**Product brief: clip drying hanger**

**Who needs it and why**
- Households drying socks, underwear and children's clothes on a balcony or in a bathroom.
- Small pieces take up a whole line. Here they hang together from one hook, and the user turns the hanger instead of walking round it.

**What it must do**
- Carry ten small pieces, one clip each, with clip centres at least 50 mm apart.
- Hang from a 25 mm round rail and turn without end.
- Fit within a 330 mm circle. Hang within 3° of level when empty.
- Clips open at least 10 mm, with a pinch of no more than 15 N.
- Each clip holds damp cloth against a 3 N pull.

**Loads**
- Normal use: 10 to 15 N of wet washing overnight, often all on one side.
- Rated load: 30 N spread over the clips for a minute. No lasting bend at one and a half times that.
- A 20 N tug on any one clip breaks nothing.

**Environment**
- Water, detergent and sun. No standing water, and no rust marks on clothes.

**Business**
- 300,000 a year.
- A cheap product: cost decides between workable options.
- Target mass 125 g.
- Sold ready to use.

**Our shop**
- A housewares maker with a toolroom, presses, plastics moulding and extrusion, and manual and automatic assembly. Outside suppliers offer wire and spring work, stampings, castings, turned parts, textiles, plating and painting.

## Design

**What the brief comes down to**

Ten clips at 30 N means 3 N each. A wet sock weighs only 1 to 1.5 N, so the hard cases are washing hung on one side, a 20 N tug, and load that stays on overnight. At this price and volume I want few kinds of piece, no screws and no glue.

**1. Two circles of five clips**

- A straight bar 330 mm long puts ten clips less than 37 mm apart, so it fails the 50 mm spacing.
- One circle of ten at 132 mm radius spaces them well, 82 mm apart. But five neighbouring loaded clips then centre their load 85 mm off the axis.
- I put five clips at 132 mm and five at 73 mm, in line on five lobes. The closest pair is 59 mm apart, and the worst five centre their load about 63 mm off the axis, so the hanger tilts less.

Five-fold symmetry also keeps the empty frame level.

**2. A frame of open channels**

The frame is one polypropylene (PP) moulding: a five-lobed rim, with petal-shaped loops running from the hub to the notches between the lobes. Each bar is an inverted U, 19 mm deep and 15.5 mm wide at its foot, with 1.0 mm walls and a 1.3 mm crown.

A flat 15.5 × 3 mm strip uses about as much plastic, but its second moment is 15.5 × 3³/12 = 35 mm⁴. The two channel walls alone give 2 × 1 × 19³/12 = 1,140 mm⁴. The channel is open below, so it drains. Thin ribs across spokes and notches keep the walls from folding in.

**3. A plastic hook that snaps into the hub**

A 3 mm steel wire hook would carry the load and wouldn't creep. It needs a formed swivel end and rust protection, though, and cost decides. I mould the hook in PP, 8 mm thick.

- **Bow:** its centre line has a 23.5 mm radius. At 30 N the moment is 30 × 23.5 = 705 Nmm. On a section modulus of 50 mm³ that is 14 MPa, or about 17 MPa with the curvature and direct pull.
- **One-sided washing:** six clips on three neighbouring lobes put 18 N at 55 mm off the axis. The load hangs 107 mm below the rail, so the hanger tilts 27°. The moment at the hub, 81 mm below the rail, is 18 × 81 × sin 27° = 662 Nmm, or 14 MPa in the stem.
- **Swivel:** a 15 mm sleeve takes this tilt with 0.4 mm of play on the diameter. Below it, five fingers spring over the hook's 8.1 mm head and rest on its square back. They overlap it by 0.75 mm a side. As flat strips they strain 1.5 × 1.2 × 0.75/8² = 2.1% as the head leaves their ends. Nearer their roots it strains them more, and their curve adds to that. PP bears about 8% in a snap made once, so the snap is to be tested.

**4. Clips held by one steel ring**

A one-piece plastic clip would lose its grip, because PP relaxes under constant strain. A coiled torsion spring works, but the clip then needs its own hanging eye.

I use two identical halves and a split steel ring. The ring closes the jaws, ties the halves together and is the hanging point.

- **Rate:** with 1.6 mm wire on a 16.5 mm radius, EI/(3πR³) is about 1.6 N/mm.
- **Closed:** the ring is coiled 4 mm tighter than it sits, which gives 6 to 7 N.
- **Open:** the ends part from 10.3 to 18 mm. The total spread is 11.7 mm and the force about 19 N.
- **Wire stress:** 19 × 32 mm/0.40 mm³ is about 1,500 MPa. Hard-drawn EN 10270-1 SH wire has at least 2,060 MPa of strength.

**5. A link between clip and frame**

If the ring hung straight on the frame, the handles would stand among the bars, because they rise 22 mm above the ring's top when pinched. A 49.5 mm link leaves about 16 mm of finger room below the frame. It swings on its bar, so clips hang plumb when the frame tilts. Its 4.2 mm thickness also stops the handles, at 36° of opening.

**How each piece is made**

- **Frame (300,000):** injection moulded, parted at the foot of the walls and gated at the hub, so all five lobes fill alike. The bars for the links have their centres 0.6 mm out from the wall's foot. The two mould halves can then meet in the windows, and no slide is needed.
- **Hook (300,000):** injection moulded, parted in its own plane and gated in the bow. Cooling time grows with about the square of thickness, so the stem is cored from the head upward. From there on a 3.8 mm deep flute runs along the neutral axis of the bow, where it costs little strength.
- **Link (3 million):** moulded flat in many cavities, with a straight pull.
- **Clip half (6 million):** one shape for both sides, pulled square to its back. The fulcrum is cored from behind against sink.
- **Ring (3 million):** bought from a spring maker. It is coiled, tumbled, zinc plated and baked.

The mouldings are white PP with a UV stabiliser.

**Order of assembly**

1. Lay two clip halves face to face, with their ears interlocked.
2. Spread a ring, feed it through both slots and slide its ends down the grooves into their seats.
3. Snap a link's lower hook onto the ring, then work the clip once.
4. Pass each link's upper hook through a window and pull it down over its bar.
5. Press the hook into the supported hub, then pull it and spin it.
6. Count the clips, check the level and pack.

**Check against the brief**

- **Ten clips, 50 mm apart:** met, 59 mm at the closest pair.
- **330 mm circle:** met, 298 mm over the lip.
- **25 mm rail:** met, with a 25.8 mm throat. It has to be steered on.
- **Endless turning:** met; nothing stops the swivel.
- **Level within 3°:** met. Swivel play allows about 1.5°.
- **Opening 10 mm:** met, 18 mm at the tips and just over 10 mm at the inner end of the jaws.
- **Pinch up to 15 N:** met. 19 N × 11 mm/32 mm is about 6.5 N, plus some friction.
- **3 N grip:** missed at the tips, to be tested further in. With cloth well inside, the jaws press with about 5 N, and two faces at a friction of 0.3 hold 3 N. Cloth caught only by the tips is held with about 2 N. The V teeth sit further in and should help only there. The light pinch is paid for here. Before release the ring must close with about two thirds more force and be tried on wet cloth; this lifts the hold at the tips from 2 N to about 3.3 N and the pinch to about 11 N plus friction. Its radius has to grow with its wire, since thicker wire alone is stressed higher and the clip's opening has little to spare. The larger ring's ends land about 2 mm nearer the jaw, so the clip half's seat, slot and jaw have to be laid out anew.
- **30 N, and 45 N without a lasting bend:** 30 N is met by calculation, 45 N isn't shown yet. The bow is the worst place, with 17 MPa at 30 N and 26 MPa at 45 N against a yield of about 30 MPa. But PP keeps some bend from loads below its yield, and yields sooner when the sun warms it. The hook has to be proof loaded warm, and its bow made thicker if it stays bent. The proof load must hang on the links, since cloth would slip first.
- **Overnight washing:** to be tested. The bow sees 6 to 9 MPa, and the stem up to about 12 if 15 N hangs on three neighbouring lobes. The hook would creep if 30 N stayed on for days.
- **20 N tug:** to be tested. The link sees about 22 MPa. On an outer clip the tug tilts the hanger 51°, and 20 × 81 × sin 51° on 49 mm³ is 26 MPa in the hook's stem. I also estimate a local peak near yield where a rib meets the hub's sleeve.
- **Water, sun and rust:** the channels drain. The hollow above a clip's jaw would keep a few drops, so each clip half has two 2.5 mm holes through its back, at the hollow's low corners. The shut halves lean 14°, so the hollow's end falls toward the back, where a lip of only 0.25 mm is left below the holes. Behind it stands a wedge of water 0.25/tan 14° = 1 mm long, under 1 mm³ in each half, where a drop is about 50 mm³. "No standing water" is met by shape, though a drop may cling in a hole until it dries. The plating and the UV grade are to be tested.
- **Mass 125 g:** missed, at an estimated 162 g, and about 172 g with the stronger rings. Ten rings weigh 15 g now, and two thirds more force at the same stress and opening takes two thirds more steel. I spend the extra on frame ribs, strong links and the clips' interlocking ears.
- **Cost:** not costed. There are five kinds of piece and no fasteners. Before release the ring has to be quoted, and the moulded hook priced against the wire one.
- **Ready to use:** met.

I also accept a gate scar on the hub's roof and possible faint sink over the ribs. The weld lines across the outer bars stay open: the 20 N tug must be tried on them, and the channel's walls or the 2.8 mm bars under the links thickened, whichever crack. Only the ring holds each clip together. The model still has the present, weaker rings.

Can you accept about 172 g, or is 125 g worth a weaker frame and lighter clips to you?

design.py (build123d, millimetres) builds the pieces and their assembly, and ends with product, the parts list, where each made piece names the folder of its shop programs. Its other words: bodies: what moves as one, the first standing still; joins: how the copies of a body hold; joints: a tree, each at 0 in the pose drawn; flexible: thin and springy; stops: copies that meet at the end of a range; springs: their two ends; order: each copy with the way it comes from, and how far; show: about six seconds of the product at work; stands: false if it is held, hung or bolted down; mounted: what a wall, door or bench holds; carries: the load of its use; yearly: how many are made in a year; spec: the ratings, loads, sizes and flows of such a product.

FILE: design.py
"""Clip drying hanger: a five-lobed frame on a swivel hook, with ten ring-spring pegs on links."""

from math import asin, cos, degrees, radians, sin, sqrt, tan

from build123d import *


DRAFT = 1
LAND = 0.1  # lean of short steps, for draft

# Frame: inverted U channels, sized at their feet on z = 0; a lobe lies along +X
LOBES = 5
LOBE_AT, LOBE_R = 64, 76.5  # centre and radius of a lobe's centre line
PETAL_AT, PETAL_R, PETAL_HALF = 64, 60, 31.5  # a petal's middle, the radius of its two arcs, its half width
NOTCH_R, PETAL_END_R, CORNER_R, CROTCH_R = 12, 6, 3.5, 8
CHANNEL_W, DEPTH, CROWN_R, FLARE = 15.5, 19, 5, 9
LIP, LIP_H, LIP_R = 0.7, 1.3, 0.6  # bead round the foot of every wall
WALL, CROWN_T = 1, 1.3  # hub and crowns are thicker, and lead the melt out to the lobes
RIB_T, RIB_L, RIB_Z, SPOKE_RIBS_AT, NOTCH_RIB_AT = 0.7, 30, 0.5, (19, 38, 58), 116
WINDOW_W, WINDOW_TOP = 6.5, 12.5
BAR_D, BAR_Z, BAR_OUT = 2.8, 2.6, 0.6  # the bar under a window stands BAR_OUT before the wall's foot, to need no slide
CHEEK_T, CHEEK_H = 1.2, 8
HUB_W, HUB_L, HUB_TOP, HUB_R, HUB_EDGE = 18, 20.5, 30, 5, 1
SLEEVE_L, SLEEVE_WALL, MOUTH_D = 15, 1.2, 8.6
FINGER_L, SLIT_W, BORE_D = 8, 1.5, 6.6  # five fingers, slit at the stays; BORE_D between their ends
STAY_T, STAY_Z, STAY_GAP = 1.1, 7, 1.5  # ribs that stay the sleeve: tip, foot, and room round the fingers

# Hook, for a 25 mm rail; origin on the stem's axis, level with the top of the hub
HOOK_D, BOW_R, BOW_AT, NECK_R, NECK_TURN = 8, 23.5, 61.5, 14, 54
TIP_IN, TIP_R, TIP_TURN = 0, 22, 25
FOOT_D, FOOT_H, FOOT_LAND = 9.5, 6, 1
# The rod is thicker than a wall can be moulded: it is hollow from the head to above the foot, and fluted from there on
CORE_D, CORE_TO = 3.8, 8
FLUTE_FROM, FLUTE_W, FLUTE_R, FLUTE_DEPTH = 10, 1.1, 0.5, 3.8
PLAY = 0.4  # of the swivel, on the diameter and endwise
HEAD_D, HEAD_LAND, HEAD_L, LEAD_IN = 8.1, 1, 3.5, 25

# Link: hook, loop and hook in a row; origin where the top hook bears on the bar
LINK_W, STRAND, LINK_EDGE, SHANK_ROOT_R = 13.5, 3.5, 1.4, 1.5
LINK_T = 4.2
LINK_L, LOOP_L = 46, 16  # on the strand's centre line
TAIL_L, TAIL_FLARE = 5.3, 12  # the top tail flares, to let the bar in
BARB_T, BARB_TIP = 2.4, 0.8
BARB_L, BARB_W, BARB_LEAN, WIRE_THROAT = 4, 3.5, 25, 0.6  # laps inside the bottom tail
GATE_L, GATE_W, GATE_LEAN, BAR_THROAT = 8, 2, 6, 2  # the top barb runs on as a springy gate that ends just under the bar

# Peg half: back on z = 0, pivot above the origin, handle toward +X
JAW_L, HANDLE_L, PEG_W, PIVOT_H = 28, 40, 14, 10
LEAN = 14  # of each half, with the jaws shut
OPENING = 36  # until both handles meet the link: 18 between the jaws' tips
EDGE_R = 0.5
PEG_WALL, BACK_T = 1.2, 1.1
HANDLE_H, ROOT_H, SADDLE_H = 5, 6.8, 7.4  # side walls, from the handle's end to the fulcrum
THROAT_H, THROAT_L, THROAT_CORNER = 4.8, 16, 1.5
EAR_R = 4.2
EAR_T, EAR_PLAY = 1.5, 0.2
POCKET_L, POCKET_W = 5, 8
SLOT_AT, SLOT_L, SLOT_W = 13.5, 15.5, 2.2
SEAT_AT, SEAT_D, BOSS_D, DISH_D, DISH_TAPER, DISH_R = -11, 3, 4.6, 11, 20, 1.2
SEAT_DEPTH, BOSS_H, GROOVE_DEPTH, PASS_DEPTH, JAW_WALL = 1.8, 4, 0.4, 1.6, 1.7
DRAIN_AT, DRAIN_Y, DRAIN_D = -14.2, 4.3, 2.5  # at the low corners of the throat's trough, clear of dish and boss
TEETH, TEETH_AT, TOOTH_PITCH, TOOTH_Y = 3, -19.5, 1.9, 2.6
TOOTH_L, TOOTH_W, TOOTH_H, TOOTH_FLANK, TOOTH_PLAY, TOOTH_END_PLAY = 3.8, 1.1, 0.6, 30, 0.15, 0.4
PIP_AT, PIP_ROWS, PIP_FILES, PIP_PITCH, PIP_D, PIP_H, PIP_FLANK = 32, 5, 4, 2.4, 1, 0.3, 40
PAD_D, PAD_H = 4, 0.2

# Ring spring, as fitted, with its centre RING_UP above the pivot: 7 N with the jaws shut, which bite 0.5 mm cloth with 5 N;
# 19 N and 1520 MPa wide open, under three quarters of the strength of its wire (EN 10270-1 SH, 2060 MPa or more)
WIRE, RING_R, RING_UP = 1.6, 16.5, 2.5
PRELOAD = 4  # how far the fitted ring is spread

FRAME_Z, FRAME_TURN, HOOK_TURN = 86.3, 234, 55
ROLLS = (15, -10, -12, -10, 8, -15, -8, 12, 10, -6)
YAWS = (4, -10, 0, -10, 10, 6, 10, 0, 0, 10)


def slope(angle):
    return tan(radians(angle))


# Worked out
SECTOR = 360 / LOBES
PETAL_OFF = PETAL_R - PETAL_HALF
ARC_CENTRE = Vector(PETAL_AT, PETAL_OFF).rotate(Axis.Z, SECTOR / 2)
CROTCH_AT = ARC_CENTRE.X + sqrt((PETAL_R + CHANNEL_W / 2 + CROTCH_R) ** 2 - ARC_CENTRE.Y**2) - CROTCH_R
TIP_AT = LOBE_AT + LOBE_R - CHANNEL_W / 2
STATIONS = [Rot(0, 0, k * SECTOR) * place  # origin under the bar, +X into the channel
            for place in (Pos(TIP_AT - BAR_OUT), Pos(CROTCH_AT + BAR_OUT) * Rot(0, 0, 180)) for k in range(LOBES)]
SWIVEL_L = SLEEVE_L + FINGER_L
SLEEVE_END_D = MOUTH_D - 2 * SLEEVE_L * slope(DRAFT / 2)
LINK_MIDDLE = (STRAND - LINK_L) / 2
WIRE_DROP = -2 * LINK_MIDDLE - WIRE / 2  # from the top of the bar to the wire in the link's bottom hook
RING_OVER_SEAT = PIVOT_H + RING_UP * sin(radians(LEAN)) - SEAT_DEPTH
END_TILT = degrees(asin(RING_OVER_SEAT / RING_R))  # of the ring's end in its seat
RING_GAP = 2 * (END_TILT - LEAN)


def petal(grow):
    """The lens inside a petal's centre line, grown by so much."""
    with BuildSketch() as lens:
        with Locations((PETAL_AT, PETAL_OFF)):
            Circle(PETAL_R + grow)
        with Locations((PETAL_AT, -PETAL_OFF)):
            Circle(PETAL_R + grow, mode=Mode.INTERSECT)
    return lens.sketch


def plan(inset):
    """The five-lobed outline and its ten openings, at the foot of the walls."""
    half = CHANNEL_W / 2 - inset
    with BuildSketch() as petal_opening:
        add(petal(-half))
        fillet(petal_opening.vertices(), PETAL_END_R + inset)
    with BuildSketch() as lobe_opening:
        with Locations(Location((LOBE_AT, 0), 180)):
            Circle(LOBE_R - half)
        with PolarLocations(0, LOBES, SECTOR / 2):
            add(petal(half), mode=Mode.SUBTRACT)
        add(lobe_opening.faces().sort_by(Axis.X)[-1], mode=Mode.REPLACE)
        fillet(lobe_opening.vertices().sort_by(Axis.X)[1:], CORNER_R + inset)
        fillet(lobe_opening.vertices().sort_by(Axis.X)[0], CROTCH_R + inset)
    with BuildSketch() as bars:
        with PolarLocations(-LOBE_AT, LOBES, 180):
            Circle(LOBE_R + half)
        fillet(bars.vertices(), NOTCH_R + inset)
        with PolarLocations(0, LOBES):
            add(lobe_opening.sketch, mode=Mode.SUBTRACT)
        with PolarLocations(0, LOBES, SECTOR / 2):
            add(petal_opening.sketch, mode=Mode.SUBTRACT)
    return bars.sketch


def frame_form(inset=0):
    """Bars and hub as a solid: their skin, or what lies so far under it."""
    crown_inset = inset * CROWN_T / WALL
    with BuildPart() as hub:
        with BuildSketch(Plane.XY.offset(DEPTH - CROWN_R)):
            Rectangle(HUB_W - 2 * crown_inset, HUB_L - 2 * crown_inset)
        extrude(amount=HUB_TOP - crown_inset - DEPTH + CROWN_R, taper=DRAFT)
        fillet(hub.edges().filter_by(Axis.Y).group_by(Axis.Z)[-1], HUB_R - crown_inset)
        ends = hub.faces().sort_by(Axis.Y)
        fillet([e for e in ends[0].edges() + ends[-1].edges() if e.center().Z > DEPTH], HUB_EDGE)
    with BuildPart() as form:
        extrude(plan(inset), DEPTH - crown_inset)
        draft(form.faces().filter_by(GeomType.CYLINDER), Plane.XY, FLARE)
        fillet(form.faces().sort_by(Axis.Z)[-1].edges(), CROWN_R - inset)
        add(hub.part)
    return form.part


def swivel_bore(wall=0, short=0):
    """The hub's bore, or with a wall the sleeve and fingers round it."""
    with BuildPart() as bore:
        with BuildSketch(Plane.XZ.shift_origin((0, 0, HUB_TOP))):
            Polygon((0, -short), (0, -SWIVEL_L), (BORE_D / 2 + wall, -SWIVEL_L), (SLEEVE_END_D / 2 + wall, -SLEEVE_L),
                    (MOUTH_D / 2 + wall, -short), align=None)
        revolve(axis=Axis.Z)
    return bore.part


def make_frame():
    with BuildPart() as stays:  # from the sleeve to the petals' tips, clear of the fingers
        with BuildSketch(Plane.XY.offset(STAY_Z)):
            with PolarLocations((MOUTH_D + SLEEVE_WALL + RIB_L) / 2, LOBES, SECTOR / 2):
                Rectangle(RIB_L, STAY_T)
        extrude(amount=HUB_TOP - STAY_Z, taper=-DRAFT / 2)
        with BuildPart(mode=Mode.SUBTRACT) as gap:
            with BuildSketch():
                Circle(MOUTH_D / 2 + SLEEVE_WALL + STAY_GAP)
            extrude(amount=HUB_TOP - SLEEVE_L, taper=DRAFT)
            fillet(gap.edges().sort_by(Axis.Z)[-1], STAY_GAP)
    with BuildPart() as room:  # the channels; ribs across spokes and notches keep their walls from folding in under load
        add(frame_form(WALL))
        with BuildSketch(Plane.XY.offset(RIB_Z)):
            for radius in SPOKE_RIBS_AT:
                with PolarLocations(radius, LOBES):
                    Rectangle(RIB_T, RIB_L)
            with PolarLocations(NOTCH_RIB_AT, LOBES, SECTOR / 2):
                Rectangle(RIB_L, RIB_T)
        extrude(amount=DEPTH, taper=-DRAFT / 2, mode=Mode.SUBTRACT)
        add(stays.part, mode=Mode.SUBTRACT)
    with BuildPart() as lip:
        extrude(plan(-LIP), LIP_H)
        fillet(lip.edges().group_by(Axis.Z)[-1], LIP_R)
    with BuildPart() as anchor:  # a bar between two cheeks, which run out in the wall
        with BuildSketch(Plane.XZ.offset(WINDOW_W / 2)):
            back, front = BAR_OUT + LAND, -BAR_D / 2 - LAND
            Polygon((front - LAND, 0), (back, 0), (back + CHEEK_H * slope(FLARE), CHEEK_H), (front, BAR_Z + BAR_D / 2), align=None)
        mirror(extrude(amount=CHEEK_T), Plane.XZ)
        with Locations((0, 0, BAR_Z)):
            Cylinder(BAR_D / 2, WINDOW_W, rotation=(90, 0, 0))
    with BuildPart() as frame:
        add([frame_form(), lip.part])
        add(room.part, mode=Mode.SUBTRACT)
        with Locations(STATIONS):
            Box(CHANNEL_W / 2, WINDOW_W, 2 * WINDOW_TOP, mode=Mode.SUBTRACT)
            add(anchor.part)
        # The sleeve bears the tilt of an uneven load; the fingers under it spring over the hook's head and rest on it
        add(swivel_bore(SLEEVE_WALL, CROWN_T / 2))
        add(swivel_bore(), mode=Mode.SUBTRACT)
        with BuildSketch(Plane.XY.offset(HUB_TOP - SWIVEL_L)):
            with PolarLocations(MOUTH_D / 2, LOBES, SECTOR / 2):
                Rectangle(2 * (SLEEVE_WALL + LAND), SLIT_W)
        extrude(amount=FINGER_L - 2 * LAND, taper=DRAFT, mode=Mode.SUBTRACT)
    return frame.part


def hook_core():
    """The hollow that leaves neck, journal and foot a closed round section."""
    with BuildPart() as core:
        with BuildSketch(Plane.XZ.offset(SWIVEL_L + HEAD_L)):
            Circle(CORE_D / 2)
        extrude(amount=-(HEAD_L + SWIVEL_L + CORE_TO), taper=DRAFT / 2)
        fillet(core.edges().sort_by(Axis.Y)[-1], CORE_D / 4)
    return core.part


def make_hook():
    """Lies in the XY plane, with the stem along +Y and the mouth toward -X."""
    s, c = sin(radians(NECK_TURN)), cos(radians(NECK_TURN))
    bow_start = Vector(BOW_R * c, BOW_AT - BOW_R * s)
    stem_top = bow_start.Y - (bow_start.X - NECK_R * (1 - c)) / slope(NECK_TURN) - NECK_R * s
    with BuildPart() as hook:
        with BuildLine() as path:
            stem = Line((0, FOOT_H), (0, stem_top))
            neck = JernArc(stem @ 1, stem % 1, NECK_R, -NECK_TURN)
            rise = Line(neck @ 1, bow_start)
            bow = JernArc(rise @ 1, rise % 1, BOW_R, NECK_TURN + 180 + TIP_IN)
            tip = JernArc(bow @ 1, bow % 1, TIP_R, -TIP_TURN)
        with BuildSketch(Plane.XZ.offset(-FOOT_H)):
            Circle(HOOK_D / 2)
        sweep(path=path.wire())
        with BuildSketch(Plane(tip @ 1, x_dir=tip % 1, z_dir=(0, 0, 1))):  # blunt tip
            Circle(HOOK_D / 2)
            Rectangle(HOOK_D, HOOK_D, align=Align.MIN, mode=Mode.INTERSECT)
        revolve(axis=Axis(tip @ 1, tip % 1))
        with BuildSketch():  # flared foot; below it the journal and the barbed head
            head, nose = -SWIVEL_L, HEAD_D / 2 - (HEAD_L - HEAD_LAND) * slope(LEAD_IN)
            Polygon((0, FOOT_H), (0, head - HEAD_L), (nose, head - HEAD_L), (HEAD_D / 2, head - HEAD_LAND), (HEAD_D / 2, head),
                    ((BORE_D - PLAY) / 2, head), ((SLEEVE_END_D - PLAY) / 2, -SLEEVE_L), ((MOUTH_D - PLAY) / 2, PLAY),
                    (FOOT_D / 2, PLAY), (FOOT_D / 2, PLAY + FOOT_LAND), (HOOK_D / 2, FOOT_H), align=None)
        revolve(axis=Axis.Y)
        add(hook_core(), mode=Mode.SUBTRACT)
        with BuildPart(mode=Mode.SUBTRACT) as flute:  # on the far side, along the bow's neutral axis
            with BuildSketch(Plane.XY.offset(FLUTE_DEPTH - HOOK_D / 2)):
                add(Face(Wire([Edge.make_line((0, FLUTE_FROM), stem @ 1), neck, rise, bow, tip]).offset_2d(FLUTE_W / 2)))
            extrude(amount=-HOOK_D, taper=-DRAFT)
            fillet(flute.faces().sort_by(Axis.Z)[-1].edges(), FLUTE_R)
    return hook.part


def make_link():
    """Lies in the XY plane and hangs toward -Y; the top hook opens toward +X, the bottom one toward -X."""
    r = (LINK_W - STRAND) / 2
    straight, loop_end = LOOP_L - 2 * r, (LOOP_L + STRAND) / 2
    with BuildSketch() as outline:
        SlotCenterToCenter(straight, LINK_W, rotation=90)
        SlotCenterToCenter(straight, LINK_W - 2 * STRAND, rotation=90, mode=Mode.SUBTRACT)
        for turn, flare in ((0, TAIL_FLARE), (180, 0)):
            with BuildLine() as strand:
                shank = Line((-r, 0), (-r, LINK_L / 2 - r))
                bow = JernArc(shank @ 1, shank % 1, r, flare - 180)
                PolarLine(bow @ 1, TAIL_L + r * radians(flare), direction=bow % 1)
            add(Rot(0, 0, turn) * Face(strand.wire().offset_2d(STRAND / 2)))
        fillet([outline.vertices().sort_by_distance((side * (STRAND / 2 - r), side * loop_end, 0))[0] for side in (1, -1)], SHANK_ROOT_R)
    with BuildSketch() as barbs:  # bar and ring are led in along a barb's flank, and meet its point on the way out
        for turn, length, width, lean, throat in ((0, GATE_L, GATE_W, GATE_LEAN, BAR_THROAT), (180, BARB_L, BARB_W, BARB_LEAN, WIRE_THROAT)):
            tip = Vector(r - STRAND / 2 - throat, loop_end + length)
            root = tip - Vector(slope(lean), 1) * (length + LINK_EDGE / 2) + ((width - BARB_TIP) / 2, 0)
            Polygon(tip, tip - (BARB_TIP, 0), root - (width, 0), root, align=None, rotation=turn)
    with BuildPart() as link:
        extrude(Pos(0, LINK_MIDDLE) * outline.sketch, LINK_T / 2, both=True)
        fillet([e for f in link.faces().filter_by(Plane.XY) for e in f.edges()], LINK_EDGE)
        extrude(Pos(0, LINK_MIDDLE) * barbs.sketch, BARB_T / 2, both=True)
    return link.part


def make_peg_half():
    """Two of these nest face to face, the ears of each in the saddle of the other."""
    middle, dish_at = (HANDLE_L - JAW_L) / 2, PEG_W / 2 - JAW_L
    outer, single, inner = (PEG_W / 2 - k * (EAR_T + EAR_PLAY) for k in range(3))  # the ears' outward faces
    floor = Plane.XY.offset(BACK_T)
    jaw = Plane((0, 0, PIVOT_H), x_dir=(1, 0, slope(LEAN)), z_dir=(-slope(LEAN), 0, 1))  # the gripping face
    with BuildPart() as half:
        with BuildSketch():
            with Locations((middle, 0)):
                SlotOverall(JAW_L + HANDLE_L, PEG_W)
        extrude(amount=2 * PIVOT_H, taper=DRAFT)
        fillet(half.edges().group_by(Axis.Z)[0], EDGE_R)
        with BuildSketch(Plane.XZ):  # side view
            Polygon((-JAW_L, 0), (HANDLE_L, 0), (HANDLE_L, HANDLE_H), (HANDLE_L / 2, HANDLE_H), (EAR_R + LAND, ROOT_H),
                    (EAR_R, PIVOT_H), (-EAR_R, PIVOT_H), (-EAR_R - LAND, THROAT_H + THROAT_CORNER),
                    (-EAR_R - THROAT_CORNER, THROAT_H), (-THROAT_L + LAND, THROAT_H),
                    (-THROAT_L, PIVOT_H - THROAT_L * slope(LEAN)), (-JAW_L, PIVOT_H - JAW_L * slope(LEAN)), align=None)
            with Locations((0, PIVOT_H)):
                Circle(EAR_R)
        extrude(amount=PEG_W, both=True, mode=Mode.INTERSECT)
        for start, end in ((EAR_T - outer, -inner), (EAR_T - inner, single - EAR_T), (single, PEG_W)):
            with BuildPart(mode=Mode.SUBTRACT):  # the saddle leaves a fork on one side and a single ear, for the mate's fork, on the other
                with BuildSketch(Plane.XY.offset(THROAT_H)):
                    with Locations((0, start)):
                        Rectangle(4 * EAR_R, end - start, align=(Align.CENTER, Align.MIN))
                extrude(amount=2 * PIVOT_H, taper=-DRAFT / 2)
                with BuildSketch(Plane.XZ):
                    Rectangle(JAW_L, 2 * SADDLE_H)
                    with Locations((0, PIVOT_H)):
                        Circle(EAR_R + EAR_PLAY / 2, mode=Mode.SUBTRACT)
                extrude(amount=2 * PEG_W, both=True, mode=Mode.SUBTRACT)
        with BuildPart(mode=Mode.SUBTRACT) as troughs:  # of handle and throat
            with BuildSketch(floor):
                with Locations((middle, 0)):
                    SlotOverall(JAW_L + HANDLE_L - 2 * PEG_WALL, PEG_W - 2 * PEG_WALL)
                Rectangle(2 * (EAR_R + 3 * LAND), PEG_W, mode=Mode.SUBTRACT)
                with Locations((3 * LAND - THROAT_L, 0)):
                    Rectangle(JAW_L, PEG_W, align=(Align.MAX, Align.CENTER), mode=Mode.SUBTRACT)
                with Locations((dish_at, 0)):
                    Circle(DISH_D / 2 + PEG_WALL, mode=Mode.SUBTRACT)
            extrude(amount=ROOT_H, taper=-DRAFT)
            fillet(troughs.edges().group_by(Axis.Z)[0], EDGE_R)
        with BuildPart(mode=Mode.SUBTRACT) as dish:  # behind the jaw
            with BuildSketch(Plane((dish_at, 0, 0))):
                Circle(DISH_D / 2)
            extrude(amount=SADDLE_H, taper=DISH_TAPER)
            split(bisect_by=jaw.offset(-JAW_WALL), keep=Keep.BOTTOM)
            fillet(dish.faces().filter_by(GeomType.PLANE).sort_by(Axis.Z)[-1].edges(), DISH_R)
        with BuildPart(mode=Mode.SUBTRACT):  # pocket behind the saddle
            with BuildSketch():
                Rectangle(POCKET_L, POCKET_W)
            extrude(amount=SADDLE_H, taper=DRAFT)
            with Locations((0, 0, PIVOT_H)):
                Cylinder(EAR_R + EAR_PLAY / 2 + PEG_WALL, PEG_W, rotation=(90, 0, 0), mode=Mode.SUBTRACT)
        with BuildSketch(Plane((SEAT_AT, 0, BACK_T))):  # boss behind the seat
            Circle(BOSS_D / 2)
        extrude(amount=BOSS_H - BACK_T, taper=DRAFT)
        with BuildPart(mode=Mode.SUBTRACT):  # seat, with its floor square to the ring's end
            with BuildSketch(Plane((SEAT_AT, 0, 0))):
                Circle(SEAT_D / 2)
            extrude(amount=BOSS_H, taper=DRAFT)
            end_at = RING_UP * cos(radians(LEAN)) - RING_R * cos(radians(END_TILT))
            split(bisect_by=Plane((end_at, 0, SEAT_DEPTH), z_dir=(-slope(END_TILT), 0, 1)), keep=Keep.BOTTOM)
        with BuildSketch(Plane.XZ):  # groove from slot to seat, deeper before the pocket, so that fitting spreads the ring no more than use
            Polygon((SEAT_AT, 0), (SLOT_AT, 0), (SLOT_AT, PASS_DEPTH), (0, PASS_DEPTH), (0, GROOVE_DEPTH), (SEAT_AT, GROOVE_DEPTH), align=None)
        extrude(amount=SLOT_W / 2, both=True, mode=Mode.SUBTRACT)
        with BuildSketch(Plane((SLOT_AT, 0, 0))):  # slot for the ring's arc
            SlotOverall(SLOT_L, SLOT_W)
        extrude(amount=BACK_T, mode=Mode.SUBTRACT)
        with BuildSketch():  # drains, cut through the trough's rounded foot as well, to leave next to no lip
            with Locations((DRAIN_AT, DRAIN_Y), (DRAIN_AT, -DRAIN_Y)):
                Circle(DRAIN_D / 2)
        extrude(amount=BACK_T + EDGE_R, mode=Mode.SUBTRACT)
        for side, play, end_play, mode in ((1, 0, 0, Mode.ADD), (-1, TOOTH_PLAY, TOOTH_END_PLAY, Mode.SUBTRACT)):
            with BuildSketch(jaw):  # V teeth on one side, which wedge the cloth into the mate's grooves on the other
                with Locations((TEETH_AT, side * TOOTH_Y)):
                    with GridLocations(TOOTH_PITCH, 0, TEETH, 1):
                        Rectangle(TOOTH_W + 2 * play, TOOTH_L + 2 * end_play)
            extrude(amount=side * (TOOTH_H + play), taper=TOOTH_FLANK, mode=mode)
        with BuildSketch(Plane((PIP_AT, 0, 0))):  # staggered pips of the finger pad
            for fewer in (0, 1):
                with GridLocations(PIP_PITCH, PIP_PITCH, PIP_ROWS - fewer, PIP_FILES - fewer):
                    Circle(PIP_D / 2)
        extrude(amount=-PIP_H, taper=PIP_FLANK)
        with BuildSketch(Plane((HANDLE_L - PEG_W / 2, 0, BACK_T))):  # ejector pad
            Circle(PAD_D / 2)
        extrude(amount=PAD_H)
    return half.part

def make_ring():
    """Lies in the XY plane, with its gap toward -Y."""
    with BuildPart() as ring:
        with BuildSketch(Plane.XZ.rotated((0, 0, RING_GAP / 2 - 90))):
            with Locations((RING_R, 0)):
                Circle(WIRE / 2)
        revolve(axis=Axis.Z, revolution_arc=360 - RING_GAP)
    return ring.part


FRAME = Pos(0, 0, FRAME_Z) * Rot(0, 0, FRAME_TURN)
HOOK = Pos(0, 0, FRAME_Z + HUB_TOP) * Rot(0, 0, HOOK_TURN) * Rot(90, 0, 0)
BARS = [FRAME * station * Pos(0, 0, BAR_Z) for station in STATIONS]
LINKS = [bar * Pos(0, 0, BAR_D / 2) * Rot(0, 0, yaw) * Rot(90, 0, 0) for bar, yaw in zip(BARS, YAWS)]
RINGS = [link * Pos(0, -WIRE_DROP - RING_R) * Rot(0, 90, 0) * Rot(0, 0, roll) for link, roll in zip(LINKS, ROLLS)]
HALVES = [ring * Pos(0, -RING_UP) * Rot(0, side, 0) * Rot(0, 0, 90 - LEAN) * Rot(-90, 0, 0) * Pos(0, 0, -PIVOT_H)
          for ring in RINGS for side in (0, 180)]

if __name__ == "__main__":
    link, half, ring = make_link(), make_peg_half(), make_ring()
    assembly = Compound(children=[
        HOOK * make_hook(),  # Hook-1
        FRAME * make_frame(),  # Frame-1
        *[place * link for place in LINKS],  # Link
        *[place * half for place in HALVES],  # Peg half
        *[place * ring for place in RINGS],  # Ring
    ])


def spot(place, *offset):
    return (place * Pos(*offset)).position


def way(place, *direction):
    return spot(place, *direction) - place.position


PP = {"material": "PP", "finish": "white plastic"}  # an easy-flowing grade with UV stabiliser
PEGS = range(1, len(STATIONS) + 1)
SHOWN = (1, 2, 6, 7)
ROLL_OPEN = -OPENING / 2 * (1 + RING_UP / HANDLE_L)  # the left handle lies on the link
pinched = {f"pinch {n}": OPENING for n in SHOWN} | {f"roll {n}": ROLL_OPEN - ROLLS[n - 1] for n in SHOWN}
ring_end = Vector(0, -RING_R).rotate(Axis.Z, RING_GAP / 2)

bodies = {"hook": ["Hook-1"], "frame": ["Frame-1"]}
joints = [{"name": "swivel", "type": "hinge", "on": "hook", "moves": "frame", "at": spot(HOOK, 0, -SLEEVE_L / 2), "axis": [0, 0, 1]}]
springs, stops, order = [], [], [{"put": ["Frame-1"]}]
for n, bar, link_at, ring_at, roll in zip(PEGS, BARS, LINKS, RINGS, ROLLS):
    right, left, link_n, ring_n = f"Peg half-{2 * n - 1}", f"Peg half-{2 * n}", f"Link-{n}", f"Ring-{n}"
    across = way(ring_at, 0, 0, 1)
    bodies |= {f"link {n}": [link_n], f"peg {n}": [left, ring_n], f"jaw {n}": [right]}  # the ring is seated in both halves alike
    joints += [
        {"name": f"swing {n}", "type": "hinge", "on": "frame", "moves": f"link {n}", "slack": True, "at": bar.position, "axis": way(bar, 0, -1)},
        # The ring is snapped through the link's lower throat and lies loose in that hook, where it also rocks and twists
        {"name": f"roll {n}", "type": "hinge", "on": f"link {n}", "moves": f"peg {n}", "slack": True, "at": ring_at.position, "axis": across},
        # Only the ring ties the halves together: it bends while their ears rock in open saddles, and the forks hold them in line
        {"name": f"pinch {n}", "type": "hinge", "on": f"peg {n}", "moves": f"jaw {n}", "range": [0, OPENING], "flexes": ring_n,
         "after": {f"roll {n}": ROLL_OPEN - roll}, "at": spot(ring_at, 0, -RING_UP), "axis": across}]
    springs.append({"copy": ring_n, "from": [f"peg {n}", spot(ring_at, -ring_end.X, ring_end.Y)],
                    "to": [f"jaw {n}", spot(ring_at, ring_end.X, ring_end.Y)]})
    stops += [{"joint": f"pinch {n}", "at": at, "between": [right, other]} for at, other in ((0, left), (OPENING, link_n))]
    order += [  # the link is laid across the peg and drawn onto the ring; then it is hooked through its window and pulled down
        {"group": f"peg {n}", "steps": [
            {"put": [left]},
            {"put": [right], "from": way(ring_at, 1, 0), "travel": 20},
            {"put": [ring_n], "in_place": "opened"},  # sprung open, fed through both slots and slid down the grooves
            {"put": [link_n], "turn": {"at": spot(link_at, 0, -WIRE_DROP), "axis": way(link_at, 0, 0, 1), "angle": 90},
             "path": [way(link_at, 10.5, 3), way(link_at, 2.5, 4), way(link_at, 0, 40)]}]},
        {"put": [f"@peg {n}"], "path": [way(link_at, -1.8, 2), way(link_at, -1.8, 6.8), way(link_at, -6, 5), way(link_at, -8, 0), [0, 0, -40]]}]

product = {
    "name": "Clip drying hanger",
    "yearly": 300000,
    "pieces": {
        "Frame": {"folder": "frame", **PP},
        "Hook": {"folder": "hook", **PP},
        "Link": {"folder": "link", **PP},
        "Peg half": {"folder": "peg_half", **PP},
        "Ring": {"folder": "ring", "material": "spring steel", "finish": "#c2b064 zinc plate", "flexible": True},  # yellow passivated
    },
    "stands": False,
    "mounted": ["Hook-1"],  # it only hangs on a rail, and tilts with an uneven load
    "bodies": bodies,
    "joins": [["Hook-1", "Frame-1", "snap"], *[[f"Link-{n}", "Frame-1", "snap"] for n in PEGS]],
    "joints": joints,
    "springs": springs,
    "stops": stops,
    "order": [*order, {"put": ["Hook-1"], "from": [0, 0, 1], "travel": SWIVEL_L + 2 * HEAD_L}],
    "carries": [{"on": [f"Peg half-{2 * n}" for n in PEGS], "newtons": 30}],  # for a minute; ten wet socks, which hang for hours, weigh 10 to 15 N
    "spec": {"size": [300, None, None], "grams": 125,
             "loads": [{"on": "Link-1", "newtons": 20, "way": [0, 0, -1], "at": spot(LINKS[0], 0, -WIRE_DROP)}]},
    "show": [
        {"move": pinched, "seconds": 1},
        {"move": dict.fromkeys(pinched, 0), "seconds": 0.8},
        {"move": {"swivel": 360}, "seconds": 3.4},
        {"move": {f"swing {n}": 8 for n in PEGS}, "seconds": 0.4},
        {"move": {f"swing {n}": 0 for n in PEGS}, "seconds": 0.4},
    ],
}
